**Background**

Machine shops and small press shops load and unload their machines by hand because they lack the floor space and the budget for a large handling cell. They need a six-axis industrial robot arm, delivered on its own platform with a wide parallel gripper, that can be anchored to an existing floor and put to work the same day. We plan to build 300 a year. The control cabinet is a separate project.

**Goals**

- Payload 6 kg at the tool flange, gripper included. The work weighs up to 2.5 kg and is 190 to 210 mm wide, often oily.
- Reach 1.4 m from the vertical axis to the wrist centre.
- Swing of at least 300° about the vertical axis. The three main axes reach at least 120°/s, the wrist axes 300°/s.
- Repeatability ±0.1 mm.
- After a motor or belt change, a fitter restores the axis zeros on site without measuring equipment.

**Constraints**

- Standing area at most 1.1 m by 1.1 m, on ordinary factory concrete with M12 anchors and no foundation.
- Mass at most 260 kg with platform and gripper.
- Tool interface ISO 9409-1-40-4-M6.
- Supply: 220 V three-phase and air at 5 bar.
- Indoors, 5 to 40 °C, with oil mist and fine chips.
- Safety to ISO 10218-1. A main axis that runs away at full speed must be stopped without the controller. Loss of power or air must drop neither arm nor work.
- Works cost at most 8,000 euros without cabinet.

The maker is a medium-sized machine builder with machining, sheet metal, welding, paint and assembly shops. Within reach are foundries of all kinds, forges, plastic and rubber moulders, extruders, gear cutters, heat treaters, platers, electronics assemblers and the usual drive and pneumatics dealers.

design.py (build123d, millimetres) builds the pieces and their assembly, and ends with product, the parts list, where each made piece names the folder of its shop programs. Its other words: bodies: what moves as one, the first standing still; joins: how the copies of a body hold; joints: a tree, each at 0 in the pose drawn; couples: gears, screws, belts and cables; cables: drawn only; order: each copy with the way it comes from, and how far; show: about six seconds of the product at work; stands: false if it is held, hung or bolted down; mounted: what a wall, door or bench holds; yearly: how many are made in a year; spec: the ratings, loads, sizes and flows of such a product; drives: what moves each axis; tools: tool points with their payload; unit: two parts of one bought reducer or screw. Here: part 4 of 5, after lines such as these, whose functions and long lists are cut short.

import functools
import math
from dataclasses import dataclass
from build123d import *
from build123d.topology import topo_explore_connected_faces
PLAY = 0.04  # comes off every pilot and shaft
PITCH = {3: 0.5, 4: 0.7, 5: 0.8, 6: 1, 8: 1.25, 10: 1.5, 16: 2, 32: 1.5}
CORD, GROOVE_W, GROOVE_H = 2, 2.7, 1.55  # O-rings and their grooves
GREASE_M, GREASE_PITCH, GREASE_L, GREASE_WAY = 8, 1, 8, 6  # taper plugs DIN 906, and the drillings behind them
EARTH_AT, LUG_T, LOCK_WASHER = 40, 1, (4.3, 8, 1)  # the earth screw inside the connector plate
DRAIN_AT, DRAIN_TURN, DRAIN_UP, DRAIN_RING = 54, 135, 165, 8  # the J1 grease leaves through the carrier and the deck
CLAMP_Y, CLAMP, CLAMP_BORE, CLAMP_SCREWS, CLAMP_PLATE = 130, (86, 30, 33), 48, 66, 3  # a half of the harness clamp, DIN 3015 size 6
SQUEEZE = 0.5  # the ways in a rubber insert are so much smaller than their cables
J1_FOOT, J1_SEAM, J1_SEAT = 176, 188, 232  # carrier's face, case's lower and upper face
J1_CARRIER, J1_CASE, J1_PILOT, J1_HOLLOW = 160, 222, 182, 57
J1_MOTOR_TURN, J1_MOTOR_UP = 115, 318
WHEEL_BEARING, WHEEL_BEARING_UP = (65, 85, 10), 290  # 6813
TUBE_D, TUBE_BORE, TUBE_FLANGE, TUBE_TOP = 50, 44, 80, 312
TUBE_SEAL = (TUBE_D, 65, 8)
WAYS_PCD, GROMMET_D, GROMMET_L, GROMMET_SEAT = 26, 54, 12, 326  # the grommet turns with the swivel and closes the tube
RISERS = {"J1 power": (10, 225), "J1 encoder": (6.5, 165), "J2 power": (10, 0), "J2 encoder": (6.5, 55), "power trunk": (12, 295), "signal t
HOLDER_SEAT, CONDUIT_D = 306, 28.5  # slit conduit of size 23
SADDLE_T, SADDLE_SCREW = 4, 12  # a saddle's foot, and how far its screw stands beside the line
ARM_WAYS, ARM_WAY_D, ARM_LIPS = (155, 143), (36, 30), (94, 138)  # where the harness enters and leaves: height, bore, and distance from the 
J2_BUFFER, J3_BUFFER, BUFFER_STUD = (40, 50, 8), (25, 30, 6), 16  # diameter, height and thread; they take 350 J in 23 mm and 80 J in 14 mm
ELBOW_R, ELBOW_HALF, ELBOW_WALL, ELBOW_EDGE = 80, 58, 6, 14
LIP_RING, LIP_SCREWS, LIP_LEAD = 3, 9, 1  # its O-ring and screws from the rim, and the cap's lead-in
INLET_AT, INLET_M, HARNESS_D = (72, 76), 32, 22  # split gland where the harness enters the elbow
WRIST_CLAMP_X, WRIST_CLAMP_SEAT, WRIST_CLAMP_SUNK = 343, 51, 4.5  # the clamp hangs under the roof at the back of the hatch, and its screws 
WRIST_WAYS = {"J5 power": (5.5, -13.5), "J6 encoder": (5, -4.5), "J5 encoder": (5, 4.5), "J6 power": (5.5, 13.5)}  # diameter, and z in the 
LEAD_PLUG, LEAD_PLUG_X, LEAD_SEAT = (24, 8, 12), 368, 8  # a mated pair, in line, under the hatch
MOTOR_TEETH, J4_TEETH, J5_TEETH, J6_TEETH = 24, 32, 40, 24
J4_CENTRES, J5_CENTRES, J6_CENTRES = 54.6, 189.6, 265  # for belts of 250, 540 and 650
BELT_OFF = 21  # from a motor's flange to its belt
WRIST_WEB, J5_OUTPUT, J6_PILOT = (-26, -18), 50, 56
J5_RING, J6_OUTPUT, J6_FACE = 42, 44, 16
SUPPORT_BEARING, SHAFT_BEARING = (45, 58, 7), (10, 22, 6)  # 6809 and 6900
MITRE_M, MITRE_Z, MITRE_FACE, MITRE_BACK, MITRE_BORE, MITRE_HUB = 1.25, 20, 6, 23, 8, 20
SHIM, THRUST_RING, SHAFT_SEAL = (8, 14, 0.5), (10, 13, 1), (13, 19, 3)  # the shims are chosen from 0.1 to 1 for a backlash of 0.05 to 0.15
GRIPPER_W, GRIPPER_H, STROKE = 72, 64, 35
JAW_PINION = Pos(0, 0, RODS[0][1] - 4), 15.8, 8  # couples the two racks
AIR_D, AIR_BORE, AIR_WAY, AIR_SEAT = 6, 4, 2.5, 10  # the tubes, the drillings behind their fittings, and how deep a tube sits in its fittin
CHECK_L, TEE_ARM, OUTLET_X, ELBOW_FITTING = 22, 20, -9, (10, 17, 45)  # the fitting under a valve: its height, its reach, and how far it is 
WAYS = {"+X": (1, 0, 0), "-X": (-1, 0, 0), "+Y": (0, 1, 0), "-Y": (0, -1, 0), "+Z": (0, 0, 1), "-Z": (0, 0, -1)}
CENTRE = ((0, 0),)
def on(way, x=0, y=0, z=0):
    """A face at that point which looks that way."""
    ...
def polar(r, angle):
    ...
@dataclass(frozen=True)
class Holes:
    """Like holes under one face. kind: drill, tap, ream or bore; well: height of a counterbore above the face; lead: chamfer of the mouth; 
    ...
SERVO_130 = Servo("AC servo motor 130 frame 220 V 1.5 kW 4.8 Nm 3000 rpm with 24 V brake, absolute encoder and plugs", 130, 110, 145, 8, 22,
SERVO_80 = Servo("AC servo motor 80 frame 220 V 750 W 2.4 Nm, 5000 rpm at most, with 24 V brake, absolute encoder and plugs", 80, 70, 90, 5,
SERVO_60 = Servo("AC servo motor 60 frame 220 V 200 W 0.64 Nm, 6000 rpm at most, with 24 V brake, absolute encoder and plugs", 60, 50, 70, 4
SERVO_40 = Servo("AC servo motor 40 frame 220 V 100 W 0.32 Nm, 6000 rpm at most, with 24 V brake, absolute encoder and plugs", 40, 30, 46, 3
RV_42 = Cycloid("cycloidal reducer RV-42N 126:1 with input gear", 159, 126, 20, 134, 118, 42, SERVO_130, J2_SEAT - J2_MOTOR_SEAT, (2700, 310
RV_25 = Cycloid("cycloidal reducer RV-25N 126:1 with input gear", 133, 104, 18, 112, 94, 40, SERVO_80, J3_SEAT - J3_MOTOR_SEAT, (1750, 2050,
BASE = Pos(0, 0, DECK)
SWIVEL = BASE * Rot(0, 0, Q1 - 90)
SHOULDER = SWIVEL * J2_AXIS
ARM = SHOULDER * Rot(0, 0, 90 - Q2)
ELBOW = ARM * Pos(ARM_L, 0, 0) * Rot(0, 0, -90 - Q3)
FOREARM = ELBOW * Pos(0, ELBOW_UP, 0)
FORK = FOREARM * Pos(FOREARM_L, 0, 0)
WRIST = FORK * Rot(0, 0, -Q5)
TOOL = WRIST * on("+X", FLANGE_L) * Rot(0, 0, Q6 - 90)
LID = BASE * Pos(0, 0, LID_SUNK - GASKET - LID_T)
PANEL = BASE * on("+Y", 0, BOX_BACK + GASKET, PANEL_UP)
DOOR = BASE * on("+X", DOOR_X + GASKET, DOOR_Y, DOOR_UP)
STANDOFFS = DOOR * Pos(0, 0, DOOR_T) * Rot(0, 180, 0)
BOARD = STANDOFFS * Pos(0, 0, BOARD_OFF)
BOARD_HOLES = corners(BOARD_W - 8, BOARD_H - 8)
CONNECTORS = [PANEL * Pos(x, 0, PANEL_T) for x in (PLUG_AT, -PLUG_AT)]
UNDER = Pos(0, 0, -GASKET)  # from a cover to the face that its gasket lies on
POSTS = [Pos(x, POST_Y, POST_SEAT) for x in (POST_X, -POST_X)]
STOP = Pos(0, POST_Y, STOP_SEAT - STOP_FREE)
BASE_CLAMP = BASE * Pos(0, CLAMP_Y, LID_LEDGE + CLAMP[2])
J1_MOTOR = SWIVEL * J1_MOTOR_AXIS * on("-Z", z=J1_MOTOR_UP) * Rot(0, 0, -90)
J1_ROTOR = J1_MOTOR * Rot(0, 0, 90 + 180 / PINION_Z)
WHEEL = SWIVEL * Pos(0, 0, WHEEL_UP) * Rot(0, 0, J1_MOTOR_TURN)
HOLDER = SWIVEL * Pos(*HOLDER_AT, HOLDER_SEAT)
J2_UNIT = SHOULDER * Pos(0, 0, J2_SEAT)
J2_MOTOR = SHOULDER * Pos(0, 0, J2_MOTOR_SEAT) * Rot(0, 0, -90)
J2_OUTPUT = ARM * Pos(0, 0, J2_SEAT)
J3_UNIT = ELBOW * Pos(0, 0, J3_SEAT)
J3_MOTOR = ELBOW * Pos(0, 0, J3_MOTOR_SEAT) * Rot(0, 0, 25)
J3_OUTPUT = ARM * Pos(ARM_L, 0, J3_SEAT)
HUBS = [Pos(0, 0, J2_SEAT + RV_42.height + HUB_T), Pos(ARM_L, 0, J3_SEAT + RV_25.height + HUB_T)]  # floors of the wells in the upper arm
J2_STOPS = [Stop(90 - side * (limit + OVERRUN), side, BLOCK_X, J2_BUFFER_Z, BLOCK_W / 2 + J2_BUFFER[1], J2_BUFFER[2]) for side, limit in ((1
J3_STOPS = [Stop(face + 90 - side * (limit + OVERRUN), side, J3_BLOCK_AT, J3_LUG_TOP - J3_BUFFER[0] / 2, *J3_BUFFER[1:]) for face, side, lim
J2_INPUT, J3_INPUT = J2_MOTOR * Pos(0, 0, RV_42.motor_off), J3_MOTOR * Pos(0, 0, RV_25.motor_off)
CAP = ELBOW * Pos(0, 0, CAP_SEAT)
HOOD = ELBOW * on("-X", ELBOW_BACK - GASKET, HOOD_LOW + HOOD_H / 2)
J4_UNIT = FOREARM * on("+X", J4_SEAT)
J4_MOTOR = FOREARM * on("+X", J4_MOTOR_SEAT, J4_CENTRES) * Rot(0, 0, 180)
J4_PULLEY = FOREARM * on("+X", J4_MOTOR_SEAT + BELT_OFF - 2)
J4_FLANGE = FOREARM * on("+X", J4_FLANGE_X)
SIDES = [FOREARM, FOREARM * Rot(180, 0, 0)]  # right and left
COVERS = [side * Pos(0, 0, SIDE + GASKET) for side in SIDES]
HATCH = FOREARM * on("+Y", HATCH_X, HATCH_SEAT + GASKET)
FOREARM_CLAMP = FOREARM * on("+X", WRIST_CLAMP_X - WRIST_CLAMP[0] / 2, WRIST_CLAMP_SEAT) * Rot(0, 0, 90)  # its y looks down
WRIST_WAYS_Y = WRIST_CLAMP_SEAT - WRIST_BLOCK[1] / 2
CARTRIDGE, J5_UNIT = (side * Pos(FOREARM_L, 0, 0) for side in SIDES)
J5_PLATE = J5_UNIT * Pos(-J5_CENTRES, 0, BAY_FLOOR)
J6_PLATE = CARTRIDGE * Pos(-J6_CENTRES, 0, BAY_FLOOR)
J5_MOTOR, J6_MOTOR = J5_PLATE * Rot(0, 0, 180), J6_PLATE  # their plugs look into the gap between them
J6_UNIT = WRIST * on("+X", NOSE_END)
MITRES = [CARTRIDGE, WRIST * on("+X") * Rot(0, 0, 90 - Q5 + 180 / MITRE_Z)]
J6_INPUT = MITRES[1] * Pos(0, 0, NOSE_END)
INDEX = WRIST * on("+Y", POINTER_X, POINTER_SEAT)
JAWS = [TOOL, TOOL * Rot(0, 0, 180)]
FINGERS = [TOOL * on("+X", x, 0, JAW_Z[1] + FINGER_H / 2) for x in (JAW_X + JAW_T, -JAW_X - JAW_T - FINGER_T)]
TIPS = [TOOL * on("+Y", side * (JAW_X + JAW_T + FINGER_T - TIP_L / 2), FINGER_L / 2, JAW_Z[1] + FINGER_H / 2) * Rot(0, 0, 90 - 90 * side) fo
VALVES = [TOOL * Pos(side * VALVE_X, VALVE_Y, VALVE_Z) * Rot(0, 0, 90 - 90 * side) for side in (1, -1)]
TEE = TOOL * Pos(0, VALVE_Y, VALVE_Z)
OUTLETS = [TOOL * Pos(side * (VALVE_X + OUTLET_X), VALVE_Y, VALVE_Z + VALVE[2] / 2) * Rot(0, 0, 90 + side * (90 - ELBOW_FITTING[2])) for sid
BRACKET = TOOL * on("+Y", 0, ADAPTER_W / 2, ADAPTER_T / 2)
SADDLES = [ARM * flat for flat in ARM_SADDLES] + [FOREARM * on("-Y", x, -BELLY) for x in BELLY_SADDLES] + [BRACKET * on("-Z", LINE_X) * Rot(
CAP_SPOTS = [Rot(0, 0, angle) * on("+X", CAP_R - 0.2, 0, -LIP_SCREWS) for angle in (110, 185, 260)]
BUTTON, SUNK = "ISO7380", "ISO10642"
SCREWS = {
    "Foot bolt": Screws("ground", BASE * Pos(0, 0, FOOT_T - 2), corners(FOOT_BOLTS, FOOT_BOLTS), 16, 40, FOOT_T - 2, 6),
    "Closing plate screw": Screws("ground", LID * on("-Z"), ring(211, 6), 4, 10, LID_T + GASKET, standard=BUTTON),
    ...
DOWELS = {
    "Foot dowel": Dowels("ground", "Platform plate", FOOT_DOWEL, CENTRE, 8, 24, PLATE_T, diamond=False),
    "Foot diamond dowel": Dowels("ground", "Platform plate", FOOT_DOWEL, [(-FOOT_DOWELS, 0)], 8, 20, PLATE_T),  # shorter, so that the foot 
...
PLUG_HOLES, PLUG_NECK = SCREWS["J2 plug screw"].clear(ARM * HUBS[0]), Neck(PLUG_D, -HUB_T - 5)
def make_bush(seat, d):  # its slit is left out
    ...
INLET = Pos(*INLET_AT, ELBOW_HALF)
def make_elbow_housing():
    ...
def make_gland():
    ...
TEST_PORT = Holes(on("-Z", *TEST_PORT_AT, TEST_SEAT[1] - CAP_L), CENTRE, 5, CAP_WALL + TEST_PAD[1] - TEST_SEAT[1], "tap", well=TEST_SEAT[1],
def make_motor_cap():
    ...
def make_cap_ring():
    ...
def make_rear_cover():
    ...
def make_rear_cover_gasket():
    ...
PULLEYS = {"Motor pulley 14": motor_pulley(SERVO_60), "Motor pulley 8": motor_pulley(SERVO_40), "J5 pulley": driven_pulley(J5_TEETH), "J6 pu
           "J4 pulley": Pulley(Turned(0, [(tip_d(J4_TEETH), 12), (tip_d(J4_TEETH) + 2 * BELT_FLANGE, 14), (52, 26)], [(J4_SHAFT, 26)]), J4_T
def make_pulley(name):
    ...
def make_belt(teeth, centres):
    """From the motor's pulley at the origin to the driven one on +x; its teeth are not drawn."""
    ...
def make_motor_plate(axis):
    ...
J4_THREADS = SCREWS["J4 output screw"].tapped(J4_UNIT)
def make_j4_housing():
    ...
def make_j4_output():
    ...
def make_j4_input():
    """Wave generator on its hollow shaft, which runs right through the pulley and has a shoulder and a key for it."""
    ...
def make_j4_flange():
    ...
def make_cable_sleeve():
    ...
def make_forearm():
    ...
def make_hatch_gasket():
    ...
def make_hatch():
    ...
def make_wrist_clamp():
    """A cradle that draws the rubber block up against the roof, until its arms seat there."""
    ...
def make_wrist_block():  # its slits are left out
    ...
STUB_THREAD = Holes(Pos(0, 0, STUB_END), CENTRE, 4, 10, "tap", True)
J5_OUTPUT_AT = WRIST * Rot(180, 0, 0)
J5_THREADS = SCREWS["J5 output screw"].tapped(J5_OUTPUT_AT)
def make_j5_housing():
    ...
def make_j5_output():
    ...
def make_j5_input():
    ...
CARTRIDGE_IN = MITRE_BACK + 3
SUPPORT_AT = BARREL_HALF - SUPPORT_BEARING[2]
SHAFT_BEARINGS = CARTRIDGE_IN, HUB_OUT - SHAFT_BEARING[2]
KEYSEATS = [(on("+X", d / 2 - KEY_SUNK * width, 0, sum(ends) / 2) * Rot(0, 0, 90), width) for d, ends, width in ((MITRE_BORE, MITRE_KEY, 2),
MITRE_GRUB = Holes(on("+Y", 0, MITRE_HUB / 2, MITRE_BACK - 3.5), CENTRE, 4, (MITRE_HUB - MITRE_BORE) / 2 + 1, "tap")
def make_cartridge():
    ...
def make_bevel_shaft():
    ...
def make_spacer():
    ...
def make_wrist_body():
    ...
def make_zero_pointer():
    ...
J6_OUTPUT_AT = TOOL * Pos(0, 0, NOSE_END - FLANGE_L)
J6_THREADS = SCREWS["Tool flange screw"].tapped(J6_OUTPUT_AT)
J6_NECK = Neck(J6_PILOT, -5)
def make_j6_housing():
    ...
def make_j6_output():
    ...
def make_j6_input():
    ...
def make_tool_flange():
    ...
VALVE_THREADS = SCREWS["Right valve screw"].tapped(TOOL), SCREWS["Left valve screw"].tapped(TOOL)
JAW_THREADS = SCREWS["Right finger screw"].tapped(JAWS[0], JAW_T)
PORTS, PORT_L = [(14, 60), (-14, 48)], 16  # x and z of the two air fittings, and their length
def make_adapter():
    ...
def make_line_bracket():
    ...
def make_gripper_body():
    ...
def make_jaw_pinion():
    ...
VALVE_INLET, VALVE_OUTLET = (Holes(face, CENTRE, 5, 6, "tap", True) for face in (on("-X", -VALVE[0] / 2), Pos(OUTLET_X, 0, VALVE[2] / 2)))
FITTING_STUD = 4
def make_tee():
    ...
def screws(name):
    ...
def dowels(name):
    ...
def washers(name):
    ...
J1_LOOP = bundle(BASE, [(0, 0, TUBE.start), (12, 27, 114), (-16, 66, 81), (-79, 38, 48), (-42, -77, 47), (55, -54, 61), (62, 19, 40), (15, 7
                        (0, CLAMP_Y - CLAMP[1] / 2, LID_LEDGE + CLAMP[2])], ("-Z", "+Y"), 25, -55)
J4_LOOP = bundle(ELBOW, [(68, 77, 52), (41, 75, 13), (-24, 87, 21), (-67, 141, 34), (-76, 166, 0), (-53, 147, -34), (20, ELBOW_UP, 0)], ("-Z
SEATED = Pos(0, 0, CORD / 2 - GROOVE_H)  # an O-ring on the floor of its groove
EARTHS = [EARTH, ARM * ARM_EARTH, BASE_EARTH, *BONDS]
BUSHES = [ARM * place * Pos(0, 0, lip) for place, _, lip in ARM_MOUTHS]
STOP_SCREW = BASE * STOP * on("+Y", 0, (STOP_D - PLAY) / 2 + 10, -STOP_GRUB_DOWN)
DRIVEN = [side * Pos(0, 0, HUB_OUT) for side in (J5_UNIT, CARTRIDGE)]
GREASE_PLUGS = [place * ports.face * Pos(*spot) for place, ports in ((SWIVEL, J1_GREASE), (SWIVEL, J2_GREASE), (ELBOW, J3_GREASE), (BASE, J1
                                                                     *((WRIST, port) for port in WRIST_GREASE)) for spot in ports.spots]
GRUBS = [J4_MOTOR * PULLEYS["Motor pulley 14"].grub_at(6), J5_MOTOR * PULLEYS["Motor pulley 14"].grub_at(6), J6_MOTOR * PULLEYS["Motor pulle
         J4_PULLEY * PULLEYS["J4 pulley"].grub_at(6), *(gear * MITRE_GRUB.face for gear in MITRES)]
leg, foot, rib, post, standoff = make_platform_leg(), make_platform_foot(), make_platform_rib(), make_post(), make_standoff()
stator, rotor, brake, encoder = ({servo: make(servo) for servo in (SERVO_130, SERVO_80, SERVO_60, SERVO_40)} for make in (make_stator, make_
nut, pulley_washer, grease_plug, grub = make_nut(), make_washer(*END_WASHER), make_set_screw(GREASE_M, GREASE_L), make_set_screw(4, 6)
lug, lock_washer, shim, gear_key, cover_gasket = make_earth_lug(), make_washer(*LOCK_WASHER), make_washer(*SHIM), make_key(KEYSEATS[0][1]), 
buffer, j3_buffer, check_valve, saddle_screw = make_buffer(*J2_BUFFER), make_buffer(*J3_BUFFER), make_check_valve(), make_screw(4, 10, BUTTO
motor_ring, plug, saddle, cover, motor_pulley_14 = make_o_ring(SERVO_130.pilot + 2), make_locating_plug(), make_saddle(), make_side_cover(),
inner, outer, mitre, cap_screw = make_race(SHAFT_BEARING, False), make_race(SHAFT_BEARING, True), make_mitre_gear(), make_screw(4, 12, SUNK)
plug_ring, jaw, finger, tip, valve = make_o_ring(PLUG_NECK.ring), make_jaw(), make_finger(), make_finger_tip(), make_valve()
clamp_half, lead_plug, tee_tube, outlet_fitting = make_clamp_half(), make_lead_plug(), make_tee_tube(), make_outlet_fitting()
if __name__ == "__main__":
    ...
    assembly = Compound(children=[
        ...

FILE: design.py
        LID * make_closing_plate(),  # Closing plate-1
        LID_INSIDE * UNDER * make_closing_plate_gasket(),  # Closing plate gasket-1
        PANEL * make_connector_plate(),  # Connector plate-1
        PANEL * UNDER * make_connector_plate_gasket(),  # Connector plate gasket-1
        CONNECTORS[1] * make_connector(),  # Connector-1
        CONNECTORS[0] * make_connector(),  # Signal connector-1
        *[place * lug for place in EARTHS],  # Earth lug
        *[place * Pos(0, 0, LUG_T) * lock_washer for place in EARTHS],  # Toothed washer
        DOOR * make_battery_door(),  # Battery door-1
        DOOR * UNDER * make_door_gasket(),  # Door gasket-1
        *[STANDOFFS * Pos(*spot) * standoff for spot in BOARD_HOLES],  # Standoff
        BOARD * make_battery_board(),  # Battery board-1
        *[BASE * place * post for place in POSTS],  # Post
        BASE * STOP * make_stop_pin(),  # Stop pin-1
        BASE * STOP * make_stop_sleeve(),  # Stop sleeve-1
        STOP_SCREW * make_set_screw(STOP_GRUB.d, 10),  # Stop set screw-1
        *[BASE_CLAMP * Rot(0, turn, 0) * clamp_half for turn in (180, 0)],  # Harness clamp
        BASE_CLAMP * Pos(0, 0, CLAMP[2]) * make_clamp_plate(),  # Clamp plate-1
        J1_LOOP[-1] * make_clamp_insert(),  # Clamp insert-1
        BASE * DRAIN * on("-Z") * SEATED * make_o_ring(DRAIN_RING),  # Drain O-ring-1
        BASE * make_j1_carrier(),  # J1 carrier-1
        BASE * make_cable_tube(),  # Cable tube-1
        BASE * Pos(0, 0, TUBE_NECK.z) * make_o_ring(TUBE_NECK.ring),  # Tube O-ring-1
        BASE * on("-Z", z=TUBE.start) * make_grommet(TUBE_BORE, (TUBE_BORE - 4, (0, 0))),  # Tube liner-1
        SWIVEL * Pos(0, 0, GROMMET_SEAT) * make_grommet(GROMMET_D, *((d - SQUEEZE, polar(WAYS_PCD / 2, angle)) for d, angle in RISERS.values())),  # Harness grommet-1
        SWIVEL * make_j1_case(),  # J1 case-1
        SWIVEL * Rot(0, 0, J1_MOTOR_TURN) * make_j1_sun(),  # J1 sun shaft-1
        SWIVEL * Pos(0, 0, J1_SEAT) * SEATED * make_o_ring(J1_PILOT + 3),  # J1 case O-ring-1
        WHEEL * make_centre_wheel(),  # Centre wheel-1
        WHEEL * Pos(0, 0, WHEEL_SEAT) * make_race(WHEEL_BEARING, False),  # Wheel bearing inner ring-1
        WHEEL * Pos(0, 0, WHEEL_SEAT) * make_race(WHEEL_BEARING, True),  # Wheel bearing outer ring-1
        SWIVEL * Pos(0, 0, SEAL_UP) * make_oil_seal(*TUBE_SEAL),  # Oil seal-1
        SWIVEL * make_swivel(),  # Swivel-1
        *[place * grease_plug for place in GREASE_PLUGS],  # Grease plug
        HOLDER * make_holder(),  # Conduit holder-1
        *[place * stator[SERVO_130] for place in (J1_MOTOR, J2_MOTOR)],  # Stator 130
        *[place * rotor[SERVO_130] for place in (J1_ROTOR, J2_MOTOR)],  # Rotor 130
        *[place * brake[SERVO_130] for place in (J1_MOTOR, J2_MOTOR)],  # Brake 130
        *[place * encoder[SERVO_130] for place in (J1_MOTOR, J2_MOTOR)],  # Encoder 130
        *[place * SEATED * motor_ring for place in (J1_MOTOR, J2_MOTOR)],  # Motor O-ring 130
        J1_ROTOR * make_pinion(),  # Pinion-1
        J1_ROTOR * Pos(0, 0, PINION_END) * make_washer(6.6, 28, 3),  # Pinion washer-1
        J2_UNIT * make_cycloid_case(RV_42, SCREWS["J2 case screw"], J2_UNIT),  # J2 case-1
        J2_OUTPUT * make_cycloid_output(RV_42, "J2", J2_OUTPUT),  # J2 output-1
        J2_INPUT * make_cycloid_input(RV_42),  # J2 input gear-1
        J2_UNIT * on("-Z") * SEATED * make_o_ring(RV_42.pilot + 2),  # J2 case O-ring-1
        J2_OUTPUT * Pos(0, 0, RV_42.height) * SEATED * make_o_ring(RV_42.output - 11),  # J2 output O-ring-1
        ARM * make_upper_arm(),  # Upper arm-1
        *[ARM * hub * plug for hub in HUBS],  # Locating plug
        *[ARM * hub * Pos(0, 0, PLUG_NECK.z) * plug_ring for hub in HUBS],  # Plug O-ring
        *washers("J2 output screw"),  # J2 output washer
        *washers("J3 output screw"),  # J3 output washer
        *[SHOULDER * stop.seat * buffer for stop in J2_STOPS],  # Buffer
        *[ELBOW * stop.seat * j3_buffer for stop in J3_STOPS],  # J3 buffer
        BUSHES[0] * make_bush(ARM_WAY_D[0], CONDUIT_D),  # Conduit bush-1
        BUSHES[1] * make_bush(ARM_WAY_D[1], HARNESS_D),  # Harness bush-1
        *[place * saddle for place in SADDLES],  # Saddle
        *[place * Pos(0, SADDLE_SCREW, SADDLE_T) * saddle_screw for place in SADDLES],  # Saddle screw
        J3_UNIT * make_cycloid_case(RV_25, SCREWS["J3 case screw"], J3_UNIT),  # J3 case-1
        J3_OUTPUT * make_cycloid_output(RV_25, "J3", J3_OUTPUT),  # J3 output-1
        J3_INPUT * make_cycloid_input(RV_25),  # J3 input gear-1
        J3_UNIT * on("-Z") * SEATED * make_o_ring(RV_25.pilot + 2),  # J3 case O-ring-1
        J3_OUTPUT * Pos(0, 0, RV_25.height) * SEATED * make_o_ring(RV_25.output - 11),  # J3 output O-ring-1
        ELBOW * make_elbow_housing(),  # Elbow housing-1
        ELBOW * INLET * make_gland(),  # Gland-1
        J3_MOTOR * stator[SERVO_80],  # Stator 80-1
        J3_MOTOR * rotor[SERVO_80],  # Rotor 80-1
        J3_MOTOR * brake[SERVO_80],  # Brake 80-1
        J3_MOTOR * encoder[SERVO_80],  # Encoder 80-1
        J3_MOTOR * SEATED * make_o_ring(SERVO_80.pilot + 2),  # Motor O-ring 80-1
        CAP * make_motor_cap(),  # Motor cap-1
        CAP * Pos(0, 0, -LIP_RING) * make_cap_ring(),  # Cap O-ring-1
        *[CAP * spot * cap_screw for spot in CAP_SPOTS],  # Cap screw
        CAP * TEST_PORT.face * make_screw(5, 6, BUTTON),  # Test port screw-1
        HOOD * make_rear_cover(),  # Rear cover-1
        HOOD * UNDER * make_rear_cover_gasket(),  # Rear cover gasket-1
        *[place * stator[SERVO_60] for place in (J4_MOTOR, J5_MOTOR)],  # Stator 60
        *[place * rotor[SERVO_60] for place in (J4_MOTOR, J5_MOTOR)],  # Rotor 60
        *[place * brake[SERVO_60] for place in (J4_MOTOR, J5_MOTOR)],  # Brake 60
        *[place * encoder[SERVO_60] for place in (J4_MOTOR, J5_MOTOR)],  # Encoder 60
        *[place * motor_pulley_14 for place in (J4_MOTOR, J5_MOTOR)],  # Motor pulley 14
        J4_MOTOR * make_motor_plate("J4"),  # J4 motor plate-1
        J4_MOTOR * Pos(0, 0, BELT_OFF) * make_belt(J4_TEETH, J4_CENTRES),  # J4 belt-1
        J4_PULLEY * make_pulley("J4 pulley"),  # J4 pulley-1
        J4_UNIT * make_j4_housing(),  # J4 case-1
        J4_UNIT * make_j4_output(),  # J4 output-1
        J4_UNIT * make_j4_input(),  # J4 input-1
        J4_FLANGE * make_j4_flange(),  # J4 flange-1
        J4_FLANGE * make_cable_sleeve(),  # Cable sleeve-1
        FOREARM * make_forearm(),  # Forearm-1
        *[place * cover for place in COVERS],  # Side cover
        *[place * UNDER * cover_gasket for place in COVERS],  # Side cover gasket
        HATCH * make_hatch(),  # Hatch-1
        HATCH * UNDER * make_hatch_gasket(),  # Hatch gasket-1
        FOREARM_CLAMP * make_wrist_clamp(),  # Wrist clamp-1
        FOREARM_CLAMP * make_wrist_block(),  # Wrist block-1
        *[FOREARM * on("+X", LEAD_PLUG_X, WRIST_WAYS_Y, z) * lead_plug for _, z in WRIST_WAYS.values()],  # Lead plug
        J5_PLATE * make_motor_plate("J5"),  # J5 motor plate-1
        J5_PLATE * Pos(0, 0, BELT_OFF) * make_belt(J5_TEETH, J5_CENTRES),  # J5 belt-1
        DRIVEN[0] * make_pulley("J5 pulley"),  # J5 pulley-1
        J5_UNIT * make_j5_housing(),  # J5 case-1
        J5_OUTPUT_AT * make_j5_output(),  # J5 output-1
        WRIST * Pos(0, 0, WRIST_WEB[0]) * SEATED * make_o_ring(J5_RING),  # J5 output O-ring-1
        J5_UNIT * make_j5_input(),  # J5 input-1
        J6_MOTOR * stator[SERVO_40],  # Stator 40-1
        J6_MOTOR * rotor[SERVO_40],  # Rotor 40-1
        J6_MOTOR * brake[SERVO_40],  # Brake 40-1
        J6_MOTOR * encoder[SERVO_40],  # Encoder 40-1
        J6_MOTOR * make_pulley("Motor pulley 8"),  # Motor pulley 8-1
        J6_PLATE * make_motor_plate("J6"),  # J6 motor plate-1
        J6_PLATE * Pos(0, 0, BELT_OFF) * make_belt(J6_TEETH, J6_CENTRES),  # J6 belt-1
        DRIVEN[1] * make_pulley("J6 pulley"),  # J6 pulley-1
        *[place * Pos(0, 0, 11) * pulley_washer for place in DRIVEN],  # Pulley washer
        *[place * grub for place in GRUBS],  # Set screw
        CARTRIDGE * make_cartridge(),  # Cartridge-1
        CARTRIDGE * make_bevel_shaft(),  # Bevel shaft-1
        *[CARTRIDGE * Pos(0, 0, z) * inner for z in SHAFT_BEARINGS],  # Shaft bearing inner ring
        *[CARTRIDGE * Pos(0, 0, z) * outer for z in SHAFT_BEARINGS],  # Shaft bearing outer ring
        CARTRIDGE * Pos(0, 0, CARTRIDGE_IN + SHAFT_BEARING[2]) * make_spacer(),  # Spacer-1
        CARTRIDGE * Pos(0, 0, SHAFT_BEARINGS[1] - SHAFT_SEAL[2] - 1) * make_oil_seal(*SHAFT_SEAL),  # Shaft seal-1
        DRIVEN[1] * make_washer(*THRUST_RING),  # Thrust ring-1
        *[place * Pos(0, 0, MITRE_BACK) * shim for place in MITRES],  # Shim
        *[place * Pos(KEYSEATS[0][0].position) * gear_key for place in MITRES],  # Gear key
        CARTRIDGE * Pos(KEYSEATS[1][0].position) * make_key(KEYSEATS[1][1]),  # Pulley key-1
        *[place * mitre for place in MITRES],  # Mitre gear
        WRIST * Pos(0, 0, SUPPORT_AT) * make_race(SUPPORT_BEARING, False),  # Support bearing inner ring-1
        WRIST * Pos(0, 0, SUPPORT_AT) * make_race(SUPPORT_BEARING, True),  # Support bearing outer ring-1
        WRIST * make_wrist_body(),  # Wrist body-1
        INDEX * make_zero_pointer(),  # Zero pointer-1
        J6_UNIT * make_j6_housing(),  # J6 case-1
        J6_UNIT * Pos(0, 0, J6_NECK.z) * make_o_ring(J6_NECK.ring),  # J6 case O-ring-1
        J6_OUTPUT_AT * make_j6_output(),  # J6 output-1
        J6_INPUT * make_j6_input(),  # J6 input-1
        TOOL * make_tool_flange(),  # Tool flange-1
        TOOL * make_adapter(),  # Adapter-1
        TOOL * make_gripper_body(),  # Gripper body-1
        *[place * jaw for place in JAWS],  # Jaw
        TOOL * JAW_PINION[0] * make_jaw_pinion(),  # Jaw pinion-1
        *[place * finger for place in FINGERS],  # Finger
        *[place * tip for place in TIPS],  # Finger tip
        *[place * valve for place in VALVES],  # Valve
        *[place * VALVE_INLET.face * check_valve for place in VALVES],  # Check valve
        TEE * make_tee(),  # Tee-1
        *[TEE * on(way) * tee_tube for way in ("+X", "-X")],  # Tee tube
        *[place * outlet_fitting for place in OUTLETS],  # Outlet fitting
        BRACKET * make_line_bracket(),  # Line bracket-1
        *dowels("Foot dowel"),  # Foot dowel
        *dowels("Foot diamond dowel"),  # Foot diamond dowel
        *dowels("J1 dowel"),  # J1 dowel
        *dowels("J2 dowel"),  # J2 dowel
        *dowels("J3 dowel"),  # J3 dowel
        *dowels("J4 dowel"),  # J4 dowel
        *dowels("Forearm dowel"),  # Forearm dowel
        *dowels("J5 dowel"),  # J5 dowel
        *dowels("J6 dowel"),  # J6 dowel
        *dowels("Tool dowel"),  # Tool dowel
        *dowels("Pointer dowel"),  # Pointer dowel
        *dowels("Pointer diamond dowel"),  # Pointer diamond dowel
        *screws("Foot bolt"),  # Foot bolt
        *screws("Closing plate screw"),  # Closing plate screw
        *screws("Connector plate screw"),  # Connector plate screw
        *screws("Connector screw"),  # Connector screw
        *screws("Earth screw"),  # Earth screw
        *screws("Door screw"),  # Door screw
        *screws("Board screw"),  # Board screw
        *screws("Harness clamp screw"),  # Harness clamp screw
        *screws("Base earth screw"),  # Base earth screw
        *screws("Foot earth screw"),  # Foot earth screw
        *screws("Platform earth screw"),  # Platform earth screw
        *screws("J1 carrier screw"),  # J1 carrier screw
        *screws("Cable tube screw"),  # Cable tube screw
        *screws("J1 case screw"),  # J1 case screw
        *screws("Centre wheel screw"),  # Centre wheel screw
        *screws("Pinion screw"),  # Pinion screw
        *screws("J1 motor screw"),  # J1 motor screw
        *screws("Holder screw"),  # Holder screw
        *screws("J2 case screw"),  # J2 case screw
        *screws("J2 motor screw"),  # J2 motor screw
        *screws("J2 draw bolt"),  # J2 draw bolt
        *screws("J2 output screw"),  # J2 output screw
        *screws("J2 plug screw"),  # J2 plug screw
        *screws("Arm earth screw"),  # Arm earth screw
        *screws("J3 output screw"),  # J3 output screw
        *screws("J3 plug screw"),  # J3 plug screw
        *screws("J3 case screw"),  # J3 case screw
        *screws("J3 motor screw"),  # J3 motor screw
        *screws("J3 draw bolt"),  # J3 draw bolt
        *screws("Rear cover screw"),  # Rear cover screw
        *screws("J4 case screw"),  # J4 case screw
        *screws("J4 motor screw"),  # J4 motor screw
        *screws("J4 plate screw"),  # J4 plate screw
        *screws("J4 output screw"),  # J4 output screw
        *screws("Sleeve screw"),  # Sleeve screw
        *screws("Forearm screw"),  # Forearm screw
        *screws("Hatch screw"),  # Hatch screw
        *screws("Wrist clamp screw"),  # Wrist clamp screw
        *screws("Right cover screw"),  # Right cover screw
        *screws("Left cover screw"),  # Left cover screw
        *screws("J5 case screw"),  # J5 case screw
        *screws("Cartridge screw"),  # Cartridge screw
        *screws("J5 motor screw"),  # J5 motor screw
        *screws("J6 motor screw"),  # J6 motor screw
        *screws("J5 plate screw"),  # J5 plate screw
        *screws("J6 plate screw"),  # J6 plate screw
        *screws("J5 pulley screw"),  # J5 pulley screw
        *screws("J6 pulley screw"),  # J6 pulley screw
        *screws("J5 output screw"),  # J5 output screw
        *screws("J6 case screw"),  # J6 case screw
        *screws("Pointer screw"),  # Pointer screw
        *screws("Tool flange screw"),  # Tool flange screw
        *screws("Adapter screw"),  # Adapter screw
        *screws("Gripper screw"),  # Gripper screw
        *screws("Right valve screw"),  # Right valve screw
        *screws("Left valve screw"),  # Left valve screw
        *screws("Line bracket screw"),  # Line bracket screw
        *screws("Right finger screw"),  # Right finger screw
        *screws("Left finger screw"),  # Left finger screw
        *screws("Right tip screw"),  # Right tip screw
        *screws("Left tip screw"),  # Left tip screw
    ])

# ================================================================ product
COUNTS = {"Platform leg": 4, "Platform foot": 4, "Platform rib": 2, "Foot nut": 4, "Standoff": 4, "Post": len(POSTS), "Grease plug": len(GREASE_PLUGS),
          "Cap screw": len(CAP_SPOTS), "Buffer": 2, "J3 buffer": 2, "Locating plug": 2, "Plug O-ring": 2, "Side cover gasket": 2, "Check valve": 2,
          "Harness clamp": 2, "Lead plug": len(WRIST_WAYS), "Tee tube": 2, "Outlet fitting": 2,
          **{name: len(s.spots) for name, s in (SCREWS | DOWELS).items()},
          **{f"J{k} output washer": len(SCREWS[f"J{k} output screw"].spots) for k in (2, 3)}}


def each(*names):
    """The copies of these pieces; a name that ends in a copy's number stands for that copy."""
    return [copy for name in names for copy in ([name] if name.rpartition("-")[2].isdigit() else [f"{name}-{k + 1}" for k in range(COUNTS.get(name, 1))])]


def body(name, *pieces):
    return each(*pieces, *(fastener for fastener, s in (SCREWS | DOWELS).items() if s.body == name))


def motor(frame, k=1, parts=("Stator", "Brake", "Encoder")):
    return [f"{part} {frame}-{k}" for part in parts]


def point(place, *at):
    return [round(v, 4) for v in (place * Pos(*at or (0, 0))).position]


def heading(place, way="+Z"):
    return [round(v, 6) + 0 for v in (place * Pos(WAYS[way])).position - place.position]


def hinge(name, carrier, moves, place, low=None, high=None):
    return {"name": name, "type": "hinge", "on": carrier, "moves": moves, "at": point(place), "axis": heading(place), **({"range": [low, high]} if high else {})}


def step(names, place=None, way="+Z", travel=60):
    return {"put": names if names[0][0] == "@" else each(*names), **({"from": heading(place, way), "travel": travel} if place else {})}


def drive_in(*names):
    """The steps that put in these sets of screws."""
    return [step([name], SCREWS[name].seat, travel=SCREWS[name].length + min(SCREWS[name].well, 20) + 4) for name in names]


def press_in(name):
    return step([name], DOWELS[name].face, travel=DOWELS[name].length)


def plug_in(*copies):
    """The steps that put in these grease plugs."""
    return [step([f"Grease plug-{k}"], GREASE_PLUGS[k - 1], travel=20) for k in copies]


def swing_in(name, lift):
    """Screws that stand under an overhang come in from the side, and then along their axes."""
    s = SCREWS[name]
    turn = Rot(*s.seat.orientation)
    return [{"put": [copy], "path": [point(turn, 0, 0, lift), point(turn, u, v)]} for copy, (u, v) in zip(each(name), s.spots)]


def group(name, steps, place, way="+Z", travel=60):
    """Builds a group aside, and then puts it in."""
    return [{"group": name, "steps": steps}, step([f"@{name}"], place, way, travel)]


def sealed(piece, o_ring, place, way, travel):
    """A piece goes in with its O-ring, which is stretched over the pilot into its groove."""
    return group(f"{piece} with its ring", [step([piece]), {"put": [o_ring], "in_place": "opened"}], place, way, travel)


def whole_motor(frame, k=1):
    return step(motor(frame, k, ("Stator", "Rotor", "Brake", "Encoder")))


def belt_motor(axis, frame, k, pulley, grub, place):
    """A motor with its plate and pulley."""
    return [whole_motor(frame, k), step([f"{axis} motor plate"], place), *drive_in(f"{axis} motor screw"), step([pulley], place), step([f"Set screw-{grub}"], GRUBS[grub - 1], travel=15)]


def mitre_on(k):
    """A mitre gear goes on its shaft, against its shim."""
    place = MITRES[k - 1]
    return [step([f"Shim-{k}"], place, "-Z", 20), step([f"Gear key-{k}"], place, "+X", 15), step([f"Mitre gear-{k}"], place, "-Z"), step([f"Set screw-{k + 4}"], GRUBS[k + 3], travel=15)]


def earth(k, screw):
    """An earth lug goes on with its toothed washer and its screw."""
    return [step([f"Earth lug-{k}"], EARTHS[k - 1], travel=15), step([f"Toothed washer-{k}"], EARTHS[k - 1], travel=15), *drive_in(screw)]


def saddle_on(*copies):
    return [step([f"{name}-{k}"], SADDLES[k - 1], travel=20) for k in copies for name in ("Saddle", "Saddle screw")]


def made(material, finish, *names):
    return {name: {"folder": name.lower().replace(" ", "_"), "material": material, "finish": finish} for name in names}


def unit(name, finish, material, parts, tapped={}):
    """The parts of a bought unit with their grams."""
    return {part: {"bought": name, "finish": finish, "material": material, "grams": grams, **({"threads": tapped[part]} if part in tapped else {})} for part, grams in parts.items()}


def dowel_part(size):
    if not size.diamond:
        return {"bought": f"ISO2338 {size.d}x{size.length}"}
    return {"bought": f"diamond locating pin {size.d} r6 x {size.length}, hardened, head {size.d - PLAY:g}", "finish": "steel", "material": "steel", "grams": {3: 0.4, 4: 0.9, 6: 3.2, 8: 7}[size.d]}


def servo_parts(servo):
    tapped = {f"Rotor {servo.frame}": threads(rotor_end(servo))} if servo.frame >= 80 else {}
    names = motor(servo.frame, "", ("Stator", "Rotor", "Brake", "Encoder"))
    return unit(servo.name, "black paint", "steel", {name[:-1]: grams for name, grams in zip(names, servo.grams)}, tapped)


def cycloid_parts(axis, size, output):
    return unit(size.name, "blackened steel", "steel", dict(zip((f"{axis} case", f"{axis} output", f"{axis} input gear"), size.grams)), {f"{axis} output": threads(SCREWS[f"{axis} output screw"].tapped(output))})


BEND = 3.2  # least radius of a cable, in diameters


def cable(d, *legs, finish="black rubber", sweep=0):
    """A cable along rounded corners. Each leg is a body, its place and corners on it; a hanging cable's bends begin up to sweep before their corners."""
    spots = [(name, (place * Pos(*corner)).position) for name, place, *run in legs for corner in run]
    ways = [(b - a).normalized() for (_, a), (_, b) in zip(spots, spots[1:])]
    through = [(*spots[0], ways[0])]
    for (_, before), (name, corner), (_, after), a, b in zip(spots, spots[1:], spots[2:], ways, ways[1:]):
        half, room = math.radians(a.get_angle(b)) / 2, 0.45 * min((corner - before).length, (after - corner).length)
        r = max(BEND * d, min(sweep, room) / math.tan(max(half, 0.01)))
        reach, middle = r * math.tan(half), corner + (b - a).normalized() * r * (1 / math.cos(half) - 1) if half > 0.01 else corner
        through += [(name, corner - a * reach, a)] * (half > 0.1) + [(name, middle, (a + b).normalized())] + [(name, corner + b * reach, b)] * (half > 0.1)
    through = through[:1] + [b for a, b in zip(through, through[1:]) if min((b[1] - a[1]).length, (b[1] - spots[-1][1]).length) > d / 2] + [(*spots[-1], ways[-1])]
    return {"d": d, "finish": finish, "through": [[name, [round(v, 2) for v in at], [round(v, 3) + 0 for v in way]] for name, at, way in through]}


def plug_end(servo, k, lead_in):
    """Two corners that run straight into a motor's power plug (0) or encoder plug (1)."""
    top, z = servo.frame / 2 + servo.plug[1], servo.sockets[k]
    return (top + lead_in, 0, z), (top, 0, z)


ORANGE, BLACK_STEEL = "#f08c0a paint", "blackened steel"
IRON, LIGHT, STEEL, MILD, ALLOY = "ductile iron", "aluminium A356", "steel C45", "mild steel S235", "aluminium 6061-T6"
RINGS = {"J1 case O-ring": J1_PILOT + 3, "Motor O-ring 130": SERVO_130.pilot + 2, "Motor O-ring 80": SERVO_80.pilot + 2, "Tube O-ring": TUBE_NECK.ring, "Plug O-ring": PLUG_NECK.ring,
         "Drain O-ring": DRAIN_RING, "J5 output O-ring": J5_RING, "J6 case O-ring": J6_NECK.ring,
         **{f"J{k} {seat} O-ring": d for k, size in ((2, RV_42), (3, RV_25)) for seat, d in (("case", size.pilot + 2), ("output", size.output - 11))}}
J1_REDUCER, J4_REDUCER = "hollow cycloidal reducer RV-50C 32.54:1", "hollow strain wave reducer size 25 50:1 with long keyed input shaft and crossed roller bearing"
GRIPPER = "pneumatic gripper cylinder MHL2-32D, 0.5 MPa, two pistons coupled by rack and pinion"
GRIP = 228  # N on each finger
RACK = math.radians(JAW_PINION[1] / 2)  # mm of a jaw to a degree of the pinion
PAINTED = ("Door screw", "Rear cover screw", "Forearm screw", "Hatch screw", "Right cover screw", "Left cover screw")  # their heads are sprayed with the arm

PIECES = {
    **made(MILD, ORANGE, "Platform plate", "Platform leg", "Platform foot", "Platform rib", "Closing plate", "Battery door"),
    **made(IRON, ORANGE, "Base", "Swivel"),
    **made(LIGHT, ORANGE, "Upper arm", "Elbow housing", "Motor cap", "Rear cover", "Forearm", "Side cover", "Wrist body"),
    **made(STEEL, ORANGE, "Post", "Stop pin", "J4 flange", "Locating plug"),
    **made("aluminium 5052-H32", ORANGE, "Hatch"),
    **made(MILD, "zinc steel", "Connector plate", "J4 motor plate", "J5 motor plate", "J6 motor plate"),
    **made("case-hardening steel 16MnCr5", "steel", "Centre wheel", "Pinion"),
    **made(STEEL, BLACK_STEEL, "Cable tube", "Cartridge", "Bevel shaft", "Spacer", "Tool flange"),
    **made(ALLOY, "aluminium", *PULLEYS, "Wrist clamp", "Adapter", "Line bracket", "Finger", "Finger tip"),
    **made(ALLOY, "black anodised", "Zero pointer"),
    **made("rubber NBR", "black rubber", "Closing plate gasket", "Connector plate gasket", "Door gasket", "Rear cover gasket", "Side cover gasket", "Hatch gasket"),
    **made("acetal (POM)", "white plastic", "Cable sleeve"),
    **made("FR4", "green plastic", "Battery board"),
    **servo_parts(SERVO_130), **servo_parts(SERVO_80), **servo_parts(SERVO_60), **servo_parts(SERVO_40),
    **unit(J1_REDUCER, ORANGE, "steel", {"J1 case": 6300}),
    **unit(J1_REDUCER, "steel", "steel", {"J1 carrier": 7000, "J1 sun shaft": 1300}, {"J1 carrier": threads(*CARRIER_THREADS), "J1 sun shaft": threads(SUN_THREADS)}),
    **cycloid_parts("J2", RV_42, J2_OUTPUT), **cycloid_parts("J3", RV_25, J3_OUTPUT),
    **unit(J4_REDUCER, ORANGE, "steel", {"J4 case": 1050}), **unit(J4_REDUCER, "steel", "steel", {"J4 output": 650, "J4 input": 480}, {"J4 output": threads(J4_THREADS)}),
    **unit("strain wave reducer size 17 50:1 with input shaft and crossed roller bearing", "steel", "steel", {"J5 case": 380, "J5 output": 200, "J5 input": 110},
           {"J5 output": threads(J5_THREADS), "J5 input": threads(STUB_THREAD)}),
    **unit("strain wave reducer size 14 50:1 with input shaft and crossed roller bearing", BLACK_STEEL, "steel", {"J6 case": 340, "J6 output": 200, "J6 input": 100}, {"J6 output": threads(J6_THREADS)}),
    **unit("ball bearing 6813, 65 x 85 x 10", "steel", "steel", {"Wheel bearing inner ring": 50, "Wheel bearing outer ring": 80}),
    **unit("sealed ball bearing 6809-2RS, 45 x 58 x 7", "steel", "steel", {"Support bearing inner ring": 15, "Support bearing outer ring": 25}),
    **unit("sealed ball bearing 6900-2RS, 10 x 22 x 6", "steel", "steel", {"Shaft bearing inner ring": 3.5, "Shaft bearing outer ring": 6}),
    **unit("radial shaft seal 50 x 65 x 8", "black rubber", "rubber NBR", {"Oil seal": 25}), **unit("radial shaft seal 13 x 19 x 3", "black rubber", "rubber NBR", {"Shaft seal": 1}),
    **unit("O-ring 160 x 2, laid round the spigot", "black rubber", "rubber NBR", {"Cap O-ring": 2}),
    **unit("shim rings DIN 988 8 x 14", "steel", "steel", {"Shim": 0.4}), **unit("hardened thrust ring 10 x 13 x 1", "steel", "steel", {"Thrust ring": 0.4}),
    **{f"{axis} belt": {"bought": f"timing belt HTD {length}-5M-9", "finish": "black rubber", "material": "rubber CR", "grams": grams} for axis, length, grams in (("J4", 250, 9), ("J5", 540, 19), ("J6", 650, 23))},
    **unit("mitre gear, module 1.25, 20 teeth, hardened, bore 8 with keyway", "steel", "steel", {"Mitre gear": 32}, {"Mitre gear": threads(MITRE_GRUB)}),
    **unit("parallel key DIN 6885 A 2 x 2 x 8", "steel", "steel", {"Gear key": 0.25}), **unit("parallel key DIN 6885 A 3 x 3 x 8", "steel", "steel", {"Pulley key": 0.5}),
    **unit("split cable gland M32 x 1.5 for 22 mm", "black plastic", "PA6", {"Gland": 30}, {"Gland": stud(INLET_M, PITCH[INLET_M], ELBOW_WALL)}),
    **unit("taper plug DIN 906 M8 x 1", BLACK_STEEL, "steel", {"Grease plug": 2}, {"Grease plug": stud(GREASE_M, GREASE_PITCH, GREASE_L)}),
    **unit("weld nut DIN 929 M16", "steel", MILD, {"Foot nut": 29}, {"Foot nut": threads(Holes(on("-Z"), CENTRE, 16, 13, "tap"))}),
    **unit("shaft end washer 6.6 x 28 x 3", BLACK_STEEL, "steel", {"Pinion washer": 14}),
    **unit("shaft end washer 4.3 x 16 x 2", BLACK_STEEL, "steel", {"Pulley washer": 3}),
    **unit("heavy-duty connector size 10B, 42 pins and earth, 250 V 10 A, crimp contacts, coding A, with flange gasket, hood and gland", "grey paint", "aluminium", {"Connector": 380}),
    **unit("heavy-duty connector size 10B, 42 sockets for signals, crimp contacts, coding B, with flange gasket, hood and gland", "grey paint", "aluminium", {"Signal connector": 380}),
    **unit("ring terminal M4 for 2.5 mm2, tinned", "zinc steel", "copper", {"Earth lug": 1}),
    **unit("toothed lock washer DIN 6798 A 4.3", "zinc steel", "steel", {"Toothed washer": 0.15}),  # its teeth are not drawn
    **unit("split grommet for six cables, for a bore of 54", "black rubber", "rubber NBR", {"Harness grommet": 34}), **unit("open grommet for a bore of 44", "black rubber", "rubber NBR", {"Tube liner": 7}),
    **unit("split cable bush for a bore of 36", "black rubber", "rubber NBR", {"Conduit bush": 9}), **unit("split cable bush for a bore of 30", "black rubber", "rubber NBR", {"Harness bush": 8}),
    **unit("clamp half DIN 3015 size 6, bore 48", "black plastic", "PA6", {"Harness clamp": 45}),
    **unit("clamp plate DIN 3015 size 6 with two M6 nuts", "zinc steel", "steel", {"Clamp plate": 65}, {"Clamp plate": threads(CLAMP_THREADS)}),
    **unit("split strain-relief insert for six cables, for a bore of 48", "black rubber", "rubber NBR", {"Clamp insert": 56}),
    **unit("split strain-relief block for four cables", "black rubber", "rubber NBR", {"Wrist block": 4}),
    **unit("in-line socket and plug, 6 poles, 250 V 5 A, latched, in four codings", "black plastic", "PA6", {"Lead plug": 3}),
    **unit("ball-joint conduit holder, size 23", "black plastic", "PA6", {"Conduit holder": 180}),
    **unit("screw-on cable saddle for M4, with tie", "white plastic", "PA6", {"Saddle": 2}),
    **{name: {"bought": f"stop buffer {d} x {height}, polyurethane 95 Shore A, with M{m} stud", "finish": "#b86a1c plastic", "material": "TPU", "grams": grams, "threads": stud(m, PITCH[m], BUFFER_STUD)}
       for name, (d, height, m), grams in (("Buffer", J2_BUFFER, 95), ("J3 buffer", J3_BUFFER, 27))},
    **unit("polyurethane sleeve 30 x 48 for a pin of 25, 95 Shore A", "#f08c0a plastic", "TPU", {"Stop sleeve": 14}),
    **unit(GRIPPER, "aluminium", "aluminium", {"Gripper body": 1220, "Jaw": 420, "Jaw pinion": 10}, {"Gripper body": threads(*VALVE_THREADS), "Jaw": threads(JAW_THREADS)}),
    **unit("latching solenoid valve 3/2, 24 V 1 W, 0.7 MPa, stays set without power", "light grey plastic", "aluminium", {"Valve": 90}, {"Valve": threads(VALVE_INLET, VALVE_OUTLET)}),
    **unit("non-return valve M5 with push-in fitting for 6 mm", "black plastic", "PBT-GF30", {"Check valve": 5}, {"Check valve": stud(VALVE_INLET.d, VALVE_INLET.pitch, FITTING_STUD)}),
    **unit("swivelling push-in elbow M5 for 6 mm", "black plastic", "PBT-GF30", {"Outlet fitting": 4}, {"Outlet fitting": stud(VALVE_OUTLET.d, VALVE_OUTLET.pitch, FITTING_STUD)}),
    **unit("push-in tee for 6 mm", "black plastic", "PBT-GF30", {"Tee": 6}), **unit("polyurethane air tube 6 x 4, cut to 28", "black plastic", "TPU", {"Tee tube": 0.5}),
    **{name: {"bought": f"ORING {d}x{CORD}"} for name, d in RINGS.items()},
    **{name: {"bought": f"{s.standard} M{s.m}x{s.length}", "finish": ORANGE if name in PAINTED else BLACK_STEEL} for name, s in SCREWS.items()},
    **{name: dowel_part(s) for name, s in DOWELS.items()},
    **{name: {"bought": size} for name, size in {"Standoff": "STANDOFF M3x8", "Stop set screw": "ISO4026 M6x10", "Saddle screw": "ISO7380 M4x10", "Set screw": "ISO4026 M4x6",
                                                 "Cap screw": "ISO10642 M4x12", "Test port screw": "ISO7380 M5x6", "J2 output washer": "ISO7089 M10", "J3 output washer": "ISO7089 M8"}.items()},
}

BODIES = {
    "ground": [],
    "swivel": body("swivel", "Swivel", "J1 case", "J1 case O-ring", "Wheel bearing outer ring", "Oil seal", *each("Grease plug")[:4], "Conduit holder", *motor(130), *motor(130, 2), "Motor O-ring 130-1", "Motor O-ring 130-2",
                   "J2 case", "J2 case O-ring", "Harness grommet", "Buffer"),
    "J1 sun": body("J1 sun", "J1 sun shaft", "Centre wheel", "Wheel bearing inner ring"),
    "J1 rotor": body("J1 rotor", "Rotor 130-1", "Pinion", "Pinion washer"),
    "J2 rotor": body("J2 rotor", "Rotor 130-2", "J2 input gear"),
    "upper arm": body("upper arm", "Upper arm", "J2 output", "J2 output O-ring", "J3 output", "J3 output O-ring", "Locating plug", "Plug O-ring", "J2 output washer", "J3 output washer",
                      "Grease plug-7", "Grease plug-8", "Conduit bush", "Harness bush", "Earth lug-2", "Toothed washer-2", "Saddle-1", "Saddle-2", "Saddle screw-1", "Saddle screw-2"),
    "elbow": body("elbow", "Elbow housing", "Gland", "J3 case", "J3 case O-ring", *motor(80), "Motor O-ring 80", "Motor cap", "Cap screw", "Test port screw", "Grease plug-5", "Rear cover",
                  *motor(60), "J4 motor plate", "J4 belt", "J4 case", "J3 buffer", "Cap O-ring", "Rear cover gasket"),
    "J3 rotor": body("J3 rotor", "Rotor 80", "J3 input gear"),
    "J4 input": each("J4 input", "J4 pulley", "Set screw-4"),
    "J4 rotor": each("Rotor 60-1", "Motor pulley 14-1", "Set screw-1"),
    "forearm": body("forearm", "Forearm", "J4 output", "J4 flange", "Cable sleeve", "Side cover-1", "Side cover-2", "Hatch", "Saddle-3", "Saddle-4", *motor(60, 2), *motor(40), "J5 motor plate", "J6 motor plate", "J5 belt",
                    "J6 belt", "J5 case", "Cartridge", "Shaft bearing outer ring-1", "Shaft bearing outer ring-2", "Support bearing inner ring", "Shaft seal", "Side cover gasket", "Hatch gasket",
                    "Wrist clamp", "Wrist block", "Lead plug", "Saddle screw-3", "Saddle screw-4"),
    "J5 input": body("J5 input", "J5 input", "J5 pulley", "Pulley washer-1"),
    "J5 rotor": each("Rotor 60-2", "Motor pulley 14-2", "Set screw-2"),
    "wrist": body("wrist", "Wrist body", "J5 output", "Support bearing outer ring", "J6 case", "Zero pointer", "J5 output O-ring", "J6 case O-ring", "Grease plug-9", "Grease plug-10"),
    "J6 input": each("J6 input", "Mitre gear-2", "Set screw-6", "Gear key-2", "Shim-2"),
    "J6 shaft": body("J6 shaft", "Bevel shaft", "Mitre gear-1", "Set screw-5", "Gear key-1", "Shim-1", "Pulley key", "Thrust ring", "Shaft bearing inner ring-1", "Shaft bearing inner ring-2", "Spacer", "J6 pulley", "Pulley washer-2"),
    "J6 rotor": each("Rotor 40", "Motor pulley 8", "Set screw-3"),
    "flange": body("flange", "Tool flange", "J6 output", "Adapter", "Gripper body", "Valve-1", "Valve-2", "Check valve", "Tee", "Tee tube", "Outlet fitting",
                   "Line bracket", "Saddle-5", "Saddle screw-5"),
    "jaw pinion": each("Jaw pinion"),
    "right jaw": body("right jaw", "Jaw-1", "Finger-1", "Finger tip-1"),
    "left jaw": body("left jaw", "Jaw-2", "Finger-2", "Finger tip-2"),
}

J1_HEAD = [
    step(["Swivel"]), step(["Oil seal"], SWIVEL, "-Z", 90),
    *group("J1 reducer", [step(["J1 case", "J1 carrier", "J1 sun shaft"]), step(["J1 case O-ring"], SWIVEL), step(["Centre wheel"], SWIVEL), *drive_in("Centre wheel screw"),
                          step(["Wheel bearing inner ring", "Wheel bearing outer ring"], SWIVEL)], SWIVEL, "-Z", 110),
    *drive_in("J1 case screw"), *sealed("Cable tube-1", "Tube O-ring-1", SWIVEL, "-Z", 160), *drive_in("Cable tube screw"), step(["Tube liner", "Drain O-ring"], SWIVEL, "-Z", 20)]
COLUMN = [
    step(["Base"]), step(["Post", "Stop pin"], BASE), step(["Stop set screw"], STOP_SCREW, travel=20), step(["Stop sleeve"], BASE), *plug_in(6), press_in("J1 dowel"),
    *group("J1 head", J1_HEAD, BASE, travel=80), *drive_in("J1 carrier screw"), step(["Harness grommet"], BASE, travel=30),
    {"group": "harness clamp", "steps": [step(["Harness clamp-1"]), *(step([name], BASE) for name in ("Clamp insert", "Harness clamp-2", "Clamp plate"))]},
    {"put": ["@harness clamp"], "path": [[0, 0, 10], [0, 90, 0]]}, *drive_in("Harness clamp screw"), *earth(3, "Base earth screw"), step(["Connector plate gasket"], PANEL),
    *group("connector panel", [step(["Connector plate"]), *earth(1, "Earth screw"), step(["Connector", "Signal connector"], PANEL), *drive_in("Connector screw")], PANEL),
    *drive_in("Connector plate screw"), step(["Door gasket"], DOOR),
    *group("battery", [step(["Battery door"]), step(["Standoff"], DOOR, travel=15), step(["Battery board"], BOARD), *drive_in("Board screw")], DOOR), *drive_in("Door screw"),
    step(["Closing plate gasket"], BASE, "-Z"), step(["Closing plate"], BASE, "-Z"), *drive_in("Closing plate screw")]
ELBOW_STEPS = [
    step(["Elbow housing"]), step(["Gland"], ELBOW, travel=15), *plug_in(5), *(step([f"J3 buffer-{k + 1}"], ELBOW * stop.seat, travel=20) for k, stop in enumerate(J3_STOPS)),
    {"put": ["Cap O-ring-1"], "in_place": "opened"},
    *group("J3 reducer", [step(["J3 case", "J3 output"]), step(["J3 case O-ring"], ELBOW, "-Z"), step(["J3 output O-ring"], ELBOW), press_in("J3 dowel")], ELBOW, travel=110), *drive_in("J3 case screw"),
    *group("J3 motor", [whole_motor(80), step(["Motor O-ring 80"], ELBOW), step(["J3 input gear"], ELBOW), *drive_in("J3 draw bolt")], ELBOW, "-Z", 160), *drive_in("J3 motor screw"),
    *group("J4 reducer", [step(["J4 case", "J4 output", "J4 input"]), step(["J4 pulley"], J4_UNIT, "-Z"), step(["Set screw-4"], GRUBS[3], travel=15)], J4_UNIT, travel=90),
    *drive_in("J4 case screw"), *group("J4 motor", [*belt_motor("J4", 60, 1, "Motor pulley 14-1", 1, J4_MOTOR), step(["J4 belt"], J4_MOTOR)], J4_UNIT, "-Z", 150), *drive_in("J4 plate screw"),
    *group("J4 flange with its dowels", [step(["J4 flange"]), press_in("J4 dowel"), press_in("Forearm dowel")], J4_UNIT), *drive_in("J4 output screw"),
    step(["Cable sleeve"], J4_UNIT, travel=150), *drive_in("Sleeve screw")]
CARTRIDGE_STEPS = [
    step(["Cartridge"]), step(["Shaft seal"], CARTRIDGE, travel=20),
    *group("bevel shaft", [step(["Bevel shaft"]), *mitre_on(1), step(["Shaft bearing inner ring-1", "Shaft bearing outer ring-1"], CARTRIDGE), step(["Spacer"], CARTRIDGE)], CARTRIDGE, "-Z"),
    step(["Shaft bearing inner ring-2", "Shaft bearing outer ring-2"], CARTRIDGE), step(["Thrust ring"], CARTRIDGE, travel=20), step(["Pulley key"], CARTRIDGE, "+X", 45)]
FOREARM_STEPS = [
    step(["Forearm"]),
    *group("wrist", [step(["Wrist body"]), press_in("J5 dowel"), step(["Support bearing inner ring", "Support bearing outer ring"], WRIST), press_in("Pointer dowel"), press_in("Pointer diamond dowel"), *plug_in(9, 10)], FORK, "+X", 130),
    *group("J5 reducer", [step(["J5 case", "J5 output", "J5 input"]), step(["J5 output O-ring"], WRIST, travel=10)], J5_UNIT), *drive_in("J5 case screw", "J5 output screw"),
    *group("J6 reducer", [step(["J6 case", "J6 output", "J6 input"]), {"put": ["J6 case O-ring-1"], "in_place": "opened"}, *mitre_on(2)], J6_UNIT, travel=80), *drive_in("J6 case screw"),
    *group("cartridge", CARTRIDGE_STEPS, CARTRIDGE, travel=70), *drive_in("Cartridge screw"),
    *group("J5 motor", belt_motor("J5", 60, 2, "Motor pulley 14-2", 2, J5_MOTOR), J5_MOTOR, travel=130), *drive_in("J5 plate screw"),
    *group("J6 motor", belt_motor("J6", 40, 1, "Motor pulley 8", 3, J6_MOTOR), J6_MOTOR, travel=130), *drive_in("J6 plate screw"),
    *(line for k, axis in enumerate(("J5", "J6")) for line in (step([f"{axis} belt"], DRIVEN[k]), step([f"{axis} pulley"], DRIVEN[k]), step([f"Pulley washer-{k + 1}"], DRIVEN[k]), *drive_in(f"{axis} pulley screw"))),
    *group("tool flange with its dowels", [step(["Tool flange"]), press_in("J6 dowel"), press_in("Tool dowel")], TOOL), *drive_in("Tool flange screw")]
WRIST_WIRING = [  # through the hatch, once the forearm is on and the harness has come through the J4 sleeve
    {"group": "wrist clamp", "steps": [step(["Wrist clamp"]), step(["Wrist block"], FOREARM, "+Y", 20)]},
    {"put": ["@wrist clamp"], "path": [point(Rot(*FOREARM.orientation), *move) for move in ((0, -3), (40, 0), (0, 50))]}, *drive_in("Wrist clamp screw"), step(["Lead plug"], HATCH, travel=40)]
VALVE_STEPS = [
    step(["Tee"]), *(step([f"Tee tube-{k + 1}"], place, "+X", 30) for k, place in enumerate(VALVES)),
    *(line for k, place in enumerate(VALVES) for line in group(f"valve {k + 1}", [
        step([f"Valve-{k + 1}"]), step([f"Check valve-{k + 1}"], place * VALVE_INLET.face, travel=10), step([f"Outlet fitting-{k + 1}"], OUTLETS[k], travel=10)], place, "+X", 30))]
GRIPPER_STEPS = [
    step(["Gripper body", "Jaw-1", "Jaw-2", "Jaw pinion"]), *group("valves", VALVE_STEPS, TOOL, "+Y"), *drive_in("Right valve screw", "Left valve screw"),
    *(line for k, side in enumerate(("Right", "Left")) for line in (step([f"Finger-{k + 1}"], JAWS[k], "+X"), *drive_in(f"{side} finger screw"), step([f"Finger tip-{k + 1}"], TOOL, "+Y"), *drive_in(f"{side} tip screw")))]
ORDER = [
    {"group": "platform", "steps": [step(["Platform plate"]), step(["Platform leg", "Platform rib", "Foot nut"], BASE, "-Z"), step(["Platform foot"], BASE, "-Z")]}, step(["@platform"]),
    press_in("Foot dowel"), press_in("Foot diamond dowel"), *group("column", COLUMN, BASE), *swing_in("Foot bolt", 60), *earth(4, "Foot earth screw"), *earth(5, "Platform earth screw"),
    *plug_in(1, 2, 3, 4), step(["Conduit holder"], BASE), *drive_in("Holder screw"),
    *group("J1 motor", [whole_motor(130), step(["Motor O-ring 130-1"], J1_MOTOR, travel=70), step(["Pinion"], J1_MOTOR), step(["Pinion washer"], J1_MOTOR), *drive_in("Pinion screw")], BASE, travel=230),
    *drive_in("J1 motor screw"),
    *group("J2 reducer", [step(["J2 case", "J2 output"]), step(["J2 case O-ring"], ARM, "-Z"), step(["J2 output O-ring"], ARM), press_in("J2 dowel")], ARM, travel=80), *drive_in("J2 case screw"),
    *group("J2 motor", [whole_motor(130, 2), step(["Motor O-ring 130-2"], ARM, travel=70), step(["J2 input gear"], ARM), *drive_in("J2 draw bolt")], ARM, "-Z", 170), *drive_in("J2 motor screw"),
    *(step([f"Buffer-{k + 1}"], SHOULDER * stop.seat, travel=20) for k, stop in enumerate(J2_STOPS)),
    step(["Upper arm"], ARM), *sealed("Locating plug-1", "Plug O-ring-1", ARM, "+Z", 90), step(["J2 output washer"], ARM), *drive_in("J2 output screw", "J2 plug screw"),
    *group("elbow", ELBOW_STEPS, ARM, "-Z"), *sealed("Locating plug-2", "Plug O-ring-2", ARM, "+Z", 90), step(["J3 output washer"], ARM), *drive_in("J3 output screw", "J3 plug screw"), *plug_in(7, 8),
    step(["Conduit bush"], BUSHES[0], "-Z"), step(["Harness bush"], BUSHES[1], "-Z"), *earth(2, "Arm earth screw"),
    *group("forearm", FOREARM_STEPS, FOREARM, "+X"), *swing_in("Forearm screw", 26), *WRIST_WIRING,
    *(step([f"{name}-{k + 1}"], side) for k, side in enumerate(SIDES) for name in ("Side cover gasket", "Side cover")), *drive_in("Right cover screw", "Left cover screw"),
    step(["Hatch gasket"], HATCH), step(["Hatch"], HATCH), *drive_in("Hatch screw"), step(["Rear cover gasket"], HOOD), step(["Rear cover"], HOOD), step(["Rear cover screw"], HOOD, travel=50),
    step(["Motor cap"], ELBOW, "-Z", 140), *(step([f"Cap screw-{k + 1}"], CAP * spot, travel=20) for k, spot in enumerate(CAP_SPOTS)), step(["Test port screw"], ELBOW, "-Z", 20),
    *saddle_on(1, 2, 3, 4), step(["Zero pointer"], INDEX), *drive_in("Pointer screw"),
    step(["Adapter"], TOOL), *drive_in("Adapter screw"), *group("gripper", GRIPPER_STEPS, TOOL), *drive_in("Gripper screw"),
    step(["Line bracket"], BRACKET), *drive_in("Line bracket screw"), *saddle_on(5)]


def riser(name, plug, top, *legs):
    """A cable from a connector (0 signals, 1 power) through the clamp, round the base, up the J1 tube and on along these legs."""
    d, angle = RISERS[name]
    x, y = polar(WAYS_PCD / 2, angle)
    spot = riser_spot(name)
    end = (PANEL.inverse() * J1_LOOP[-1] * Pos(*spot)).position
    contact = end.X - math.copysign(17, end.X), end.Y - 5
    return cable(d, ("ground", CONNECTORS[plug], (*contact, -8), (*contact, -19)), ("ground", J1_LOOP[-1], (*spot, CLAMP[1] + 12)), *(("ground", frame, spot) for frame in J1_LOOP[::-1]),
                 ("swivel", SWIVEL, (x, y, GROMMET_SEAT - GROMMET_L), (x, y, top)), *legs, sweep=11)


def wrist_cables(name, spot, down, *run):
    """One from the elbow's inlet round the rear cover, through the J4 sleeve and the clamp to its plug under the hatch; and from there the motor's lead, which turns down at x = down."""
    (d, way), (_, y, z) = WRIST_WAYS[name], (FOREARM.inverse() * J4_LOOP[-1] * Pos(*spot)).position
    contact = LEAD_PLUG[0] / 2 - LEAD_SEAT
    level = [(x, WRIST_WAYS_Y, way) for x in (WRIST_CLAMP_X - 17, WRIST_CLAMP_X, LEAD_PLUG_X - contact, LEAD_PLUG_X + contact, down)]
    return (cable(d, *(("elbow", frame, spot) for frame in J4_LOOP), ("forearm", FOREARM, (215, y, z), (262, y, z), *level[:3]), sweep=8),
            cable(d, ("forearm", FOREARM, *level[3:], *run), sweep=8))


def outlet_tube(k):
    """From the fitting under a valve to its port on the gripper."""
    (x, z), (up, reach, _), front = PORTS[k], ELBOW_FITTING, GRIPPER_W / 2 + PORT_L
    return cable(AIR_D, ("flange", OUTLETS[k], (reach - AIR_SEAT, 0, up), (reach + 20, 0, up)), ("flange", TOOL, (x, front + 20, z), (x, front - AIR_SEAT, z)))
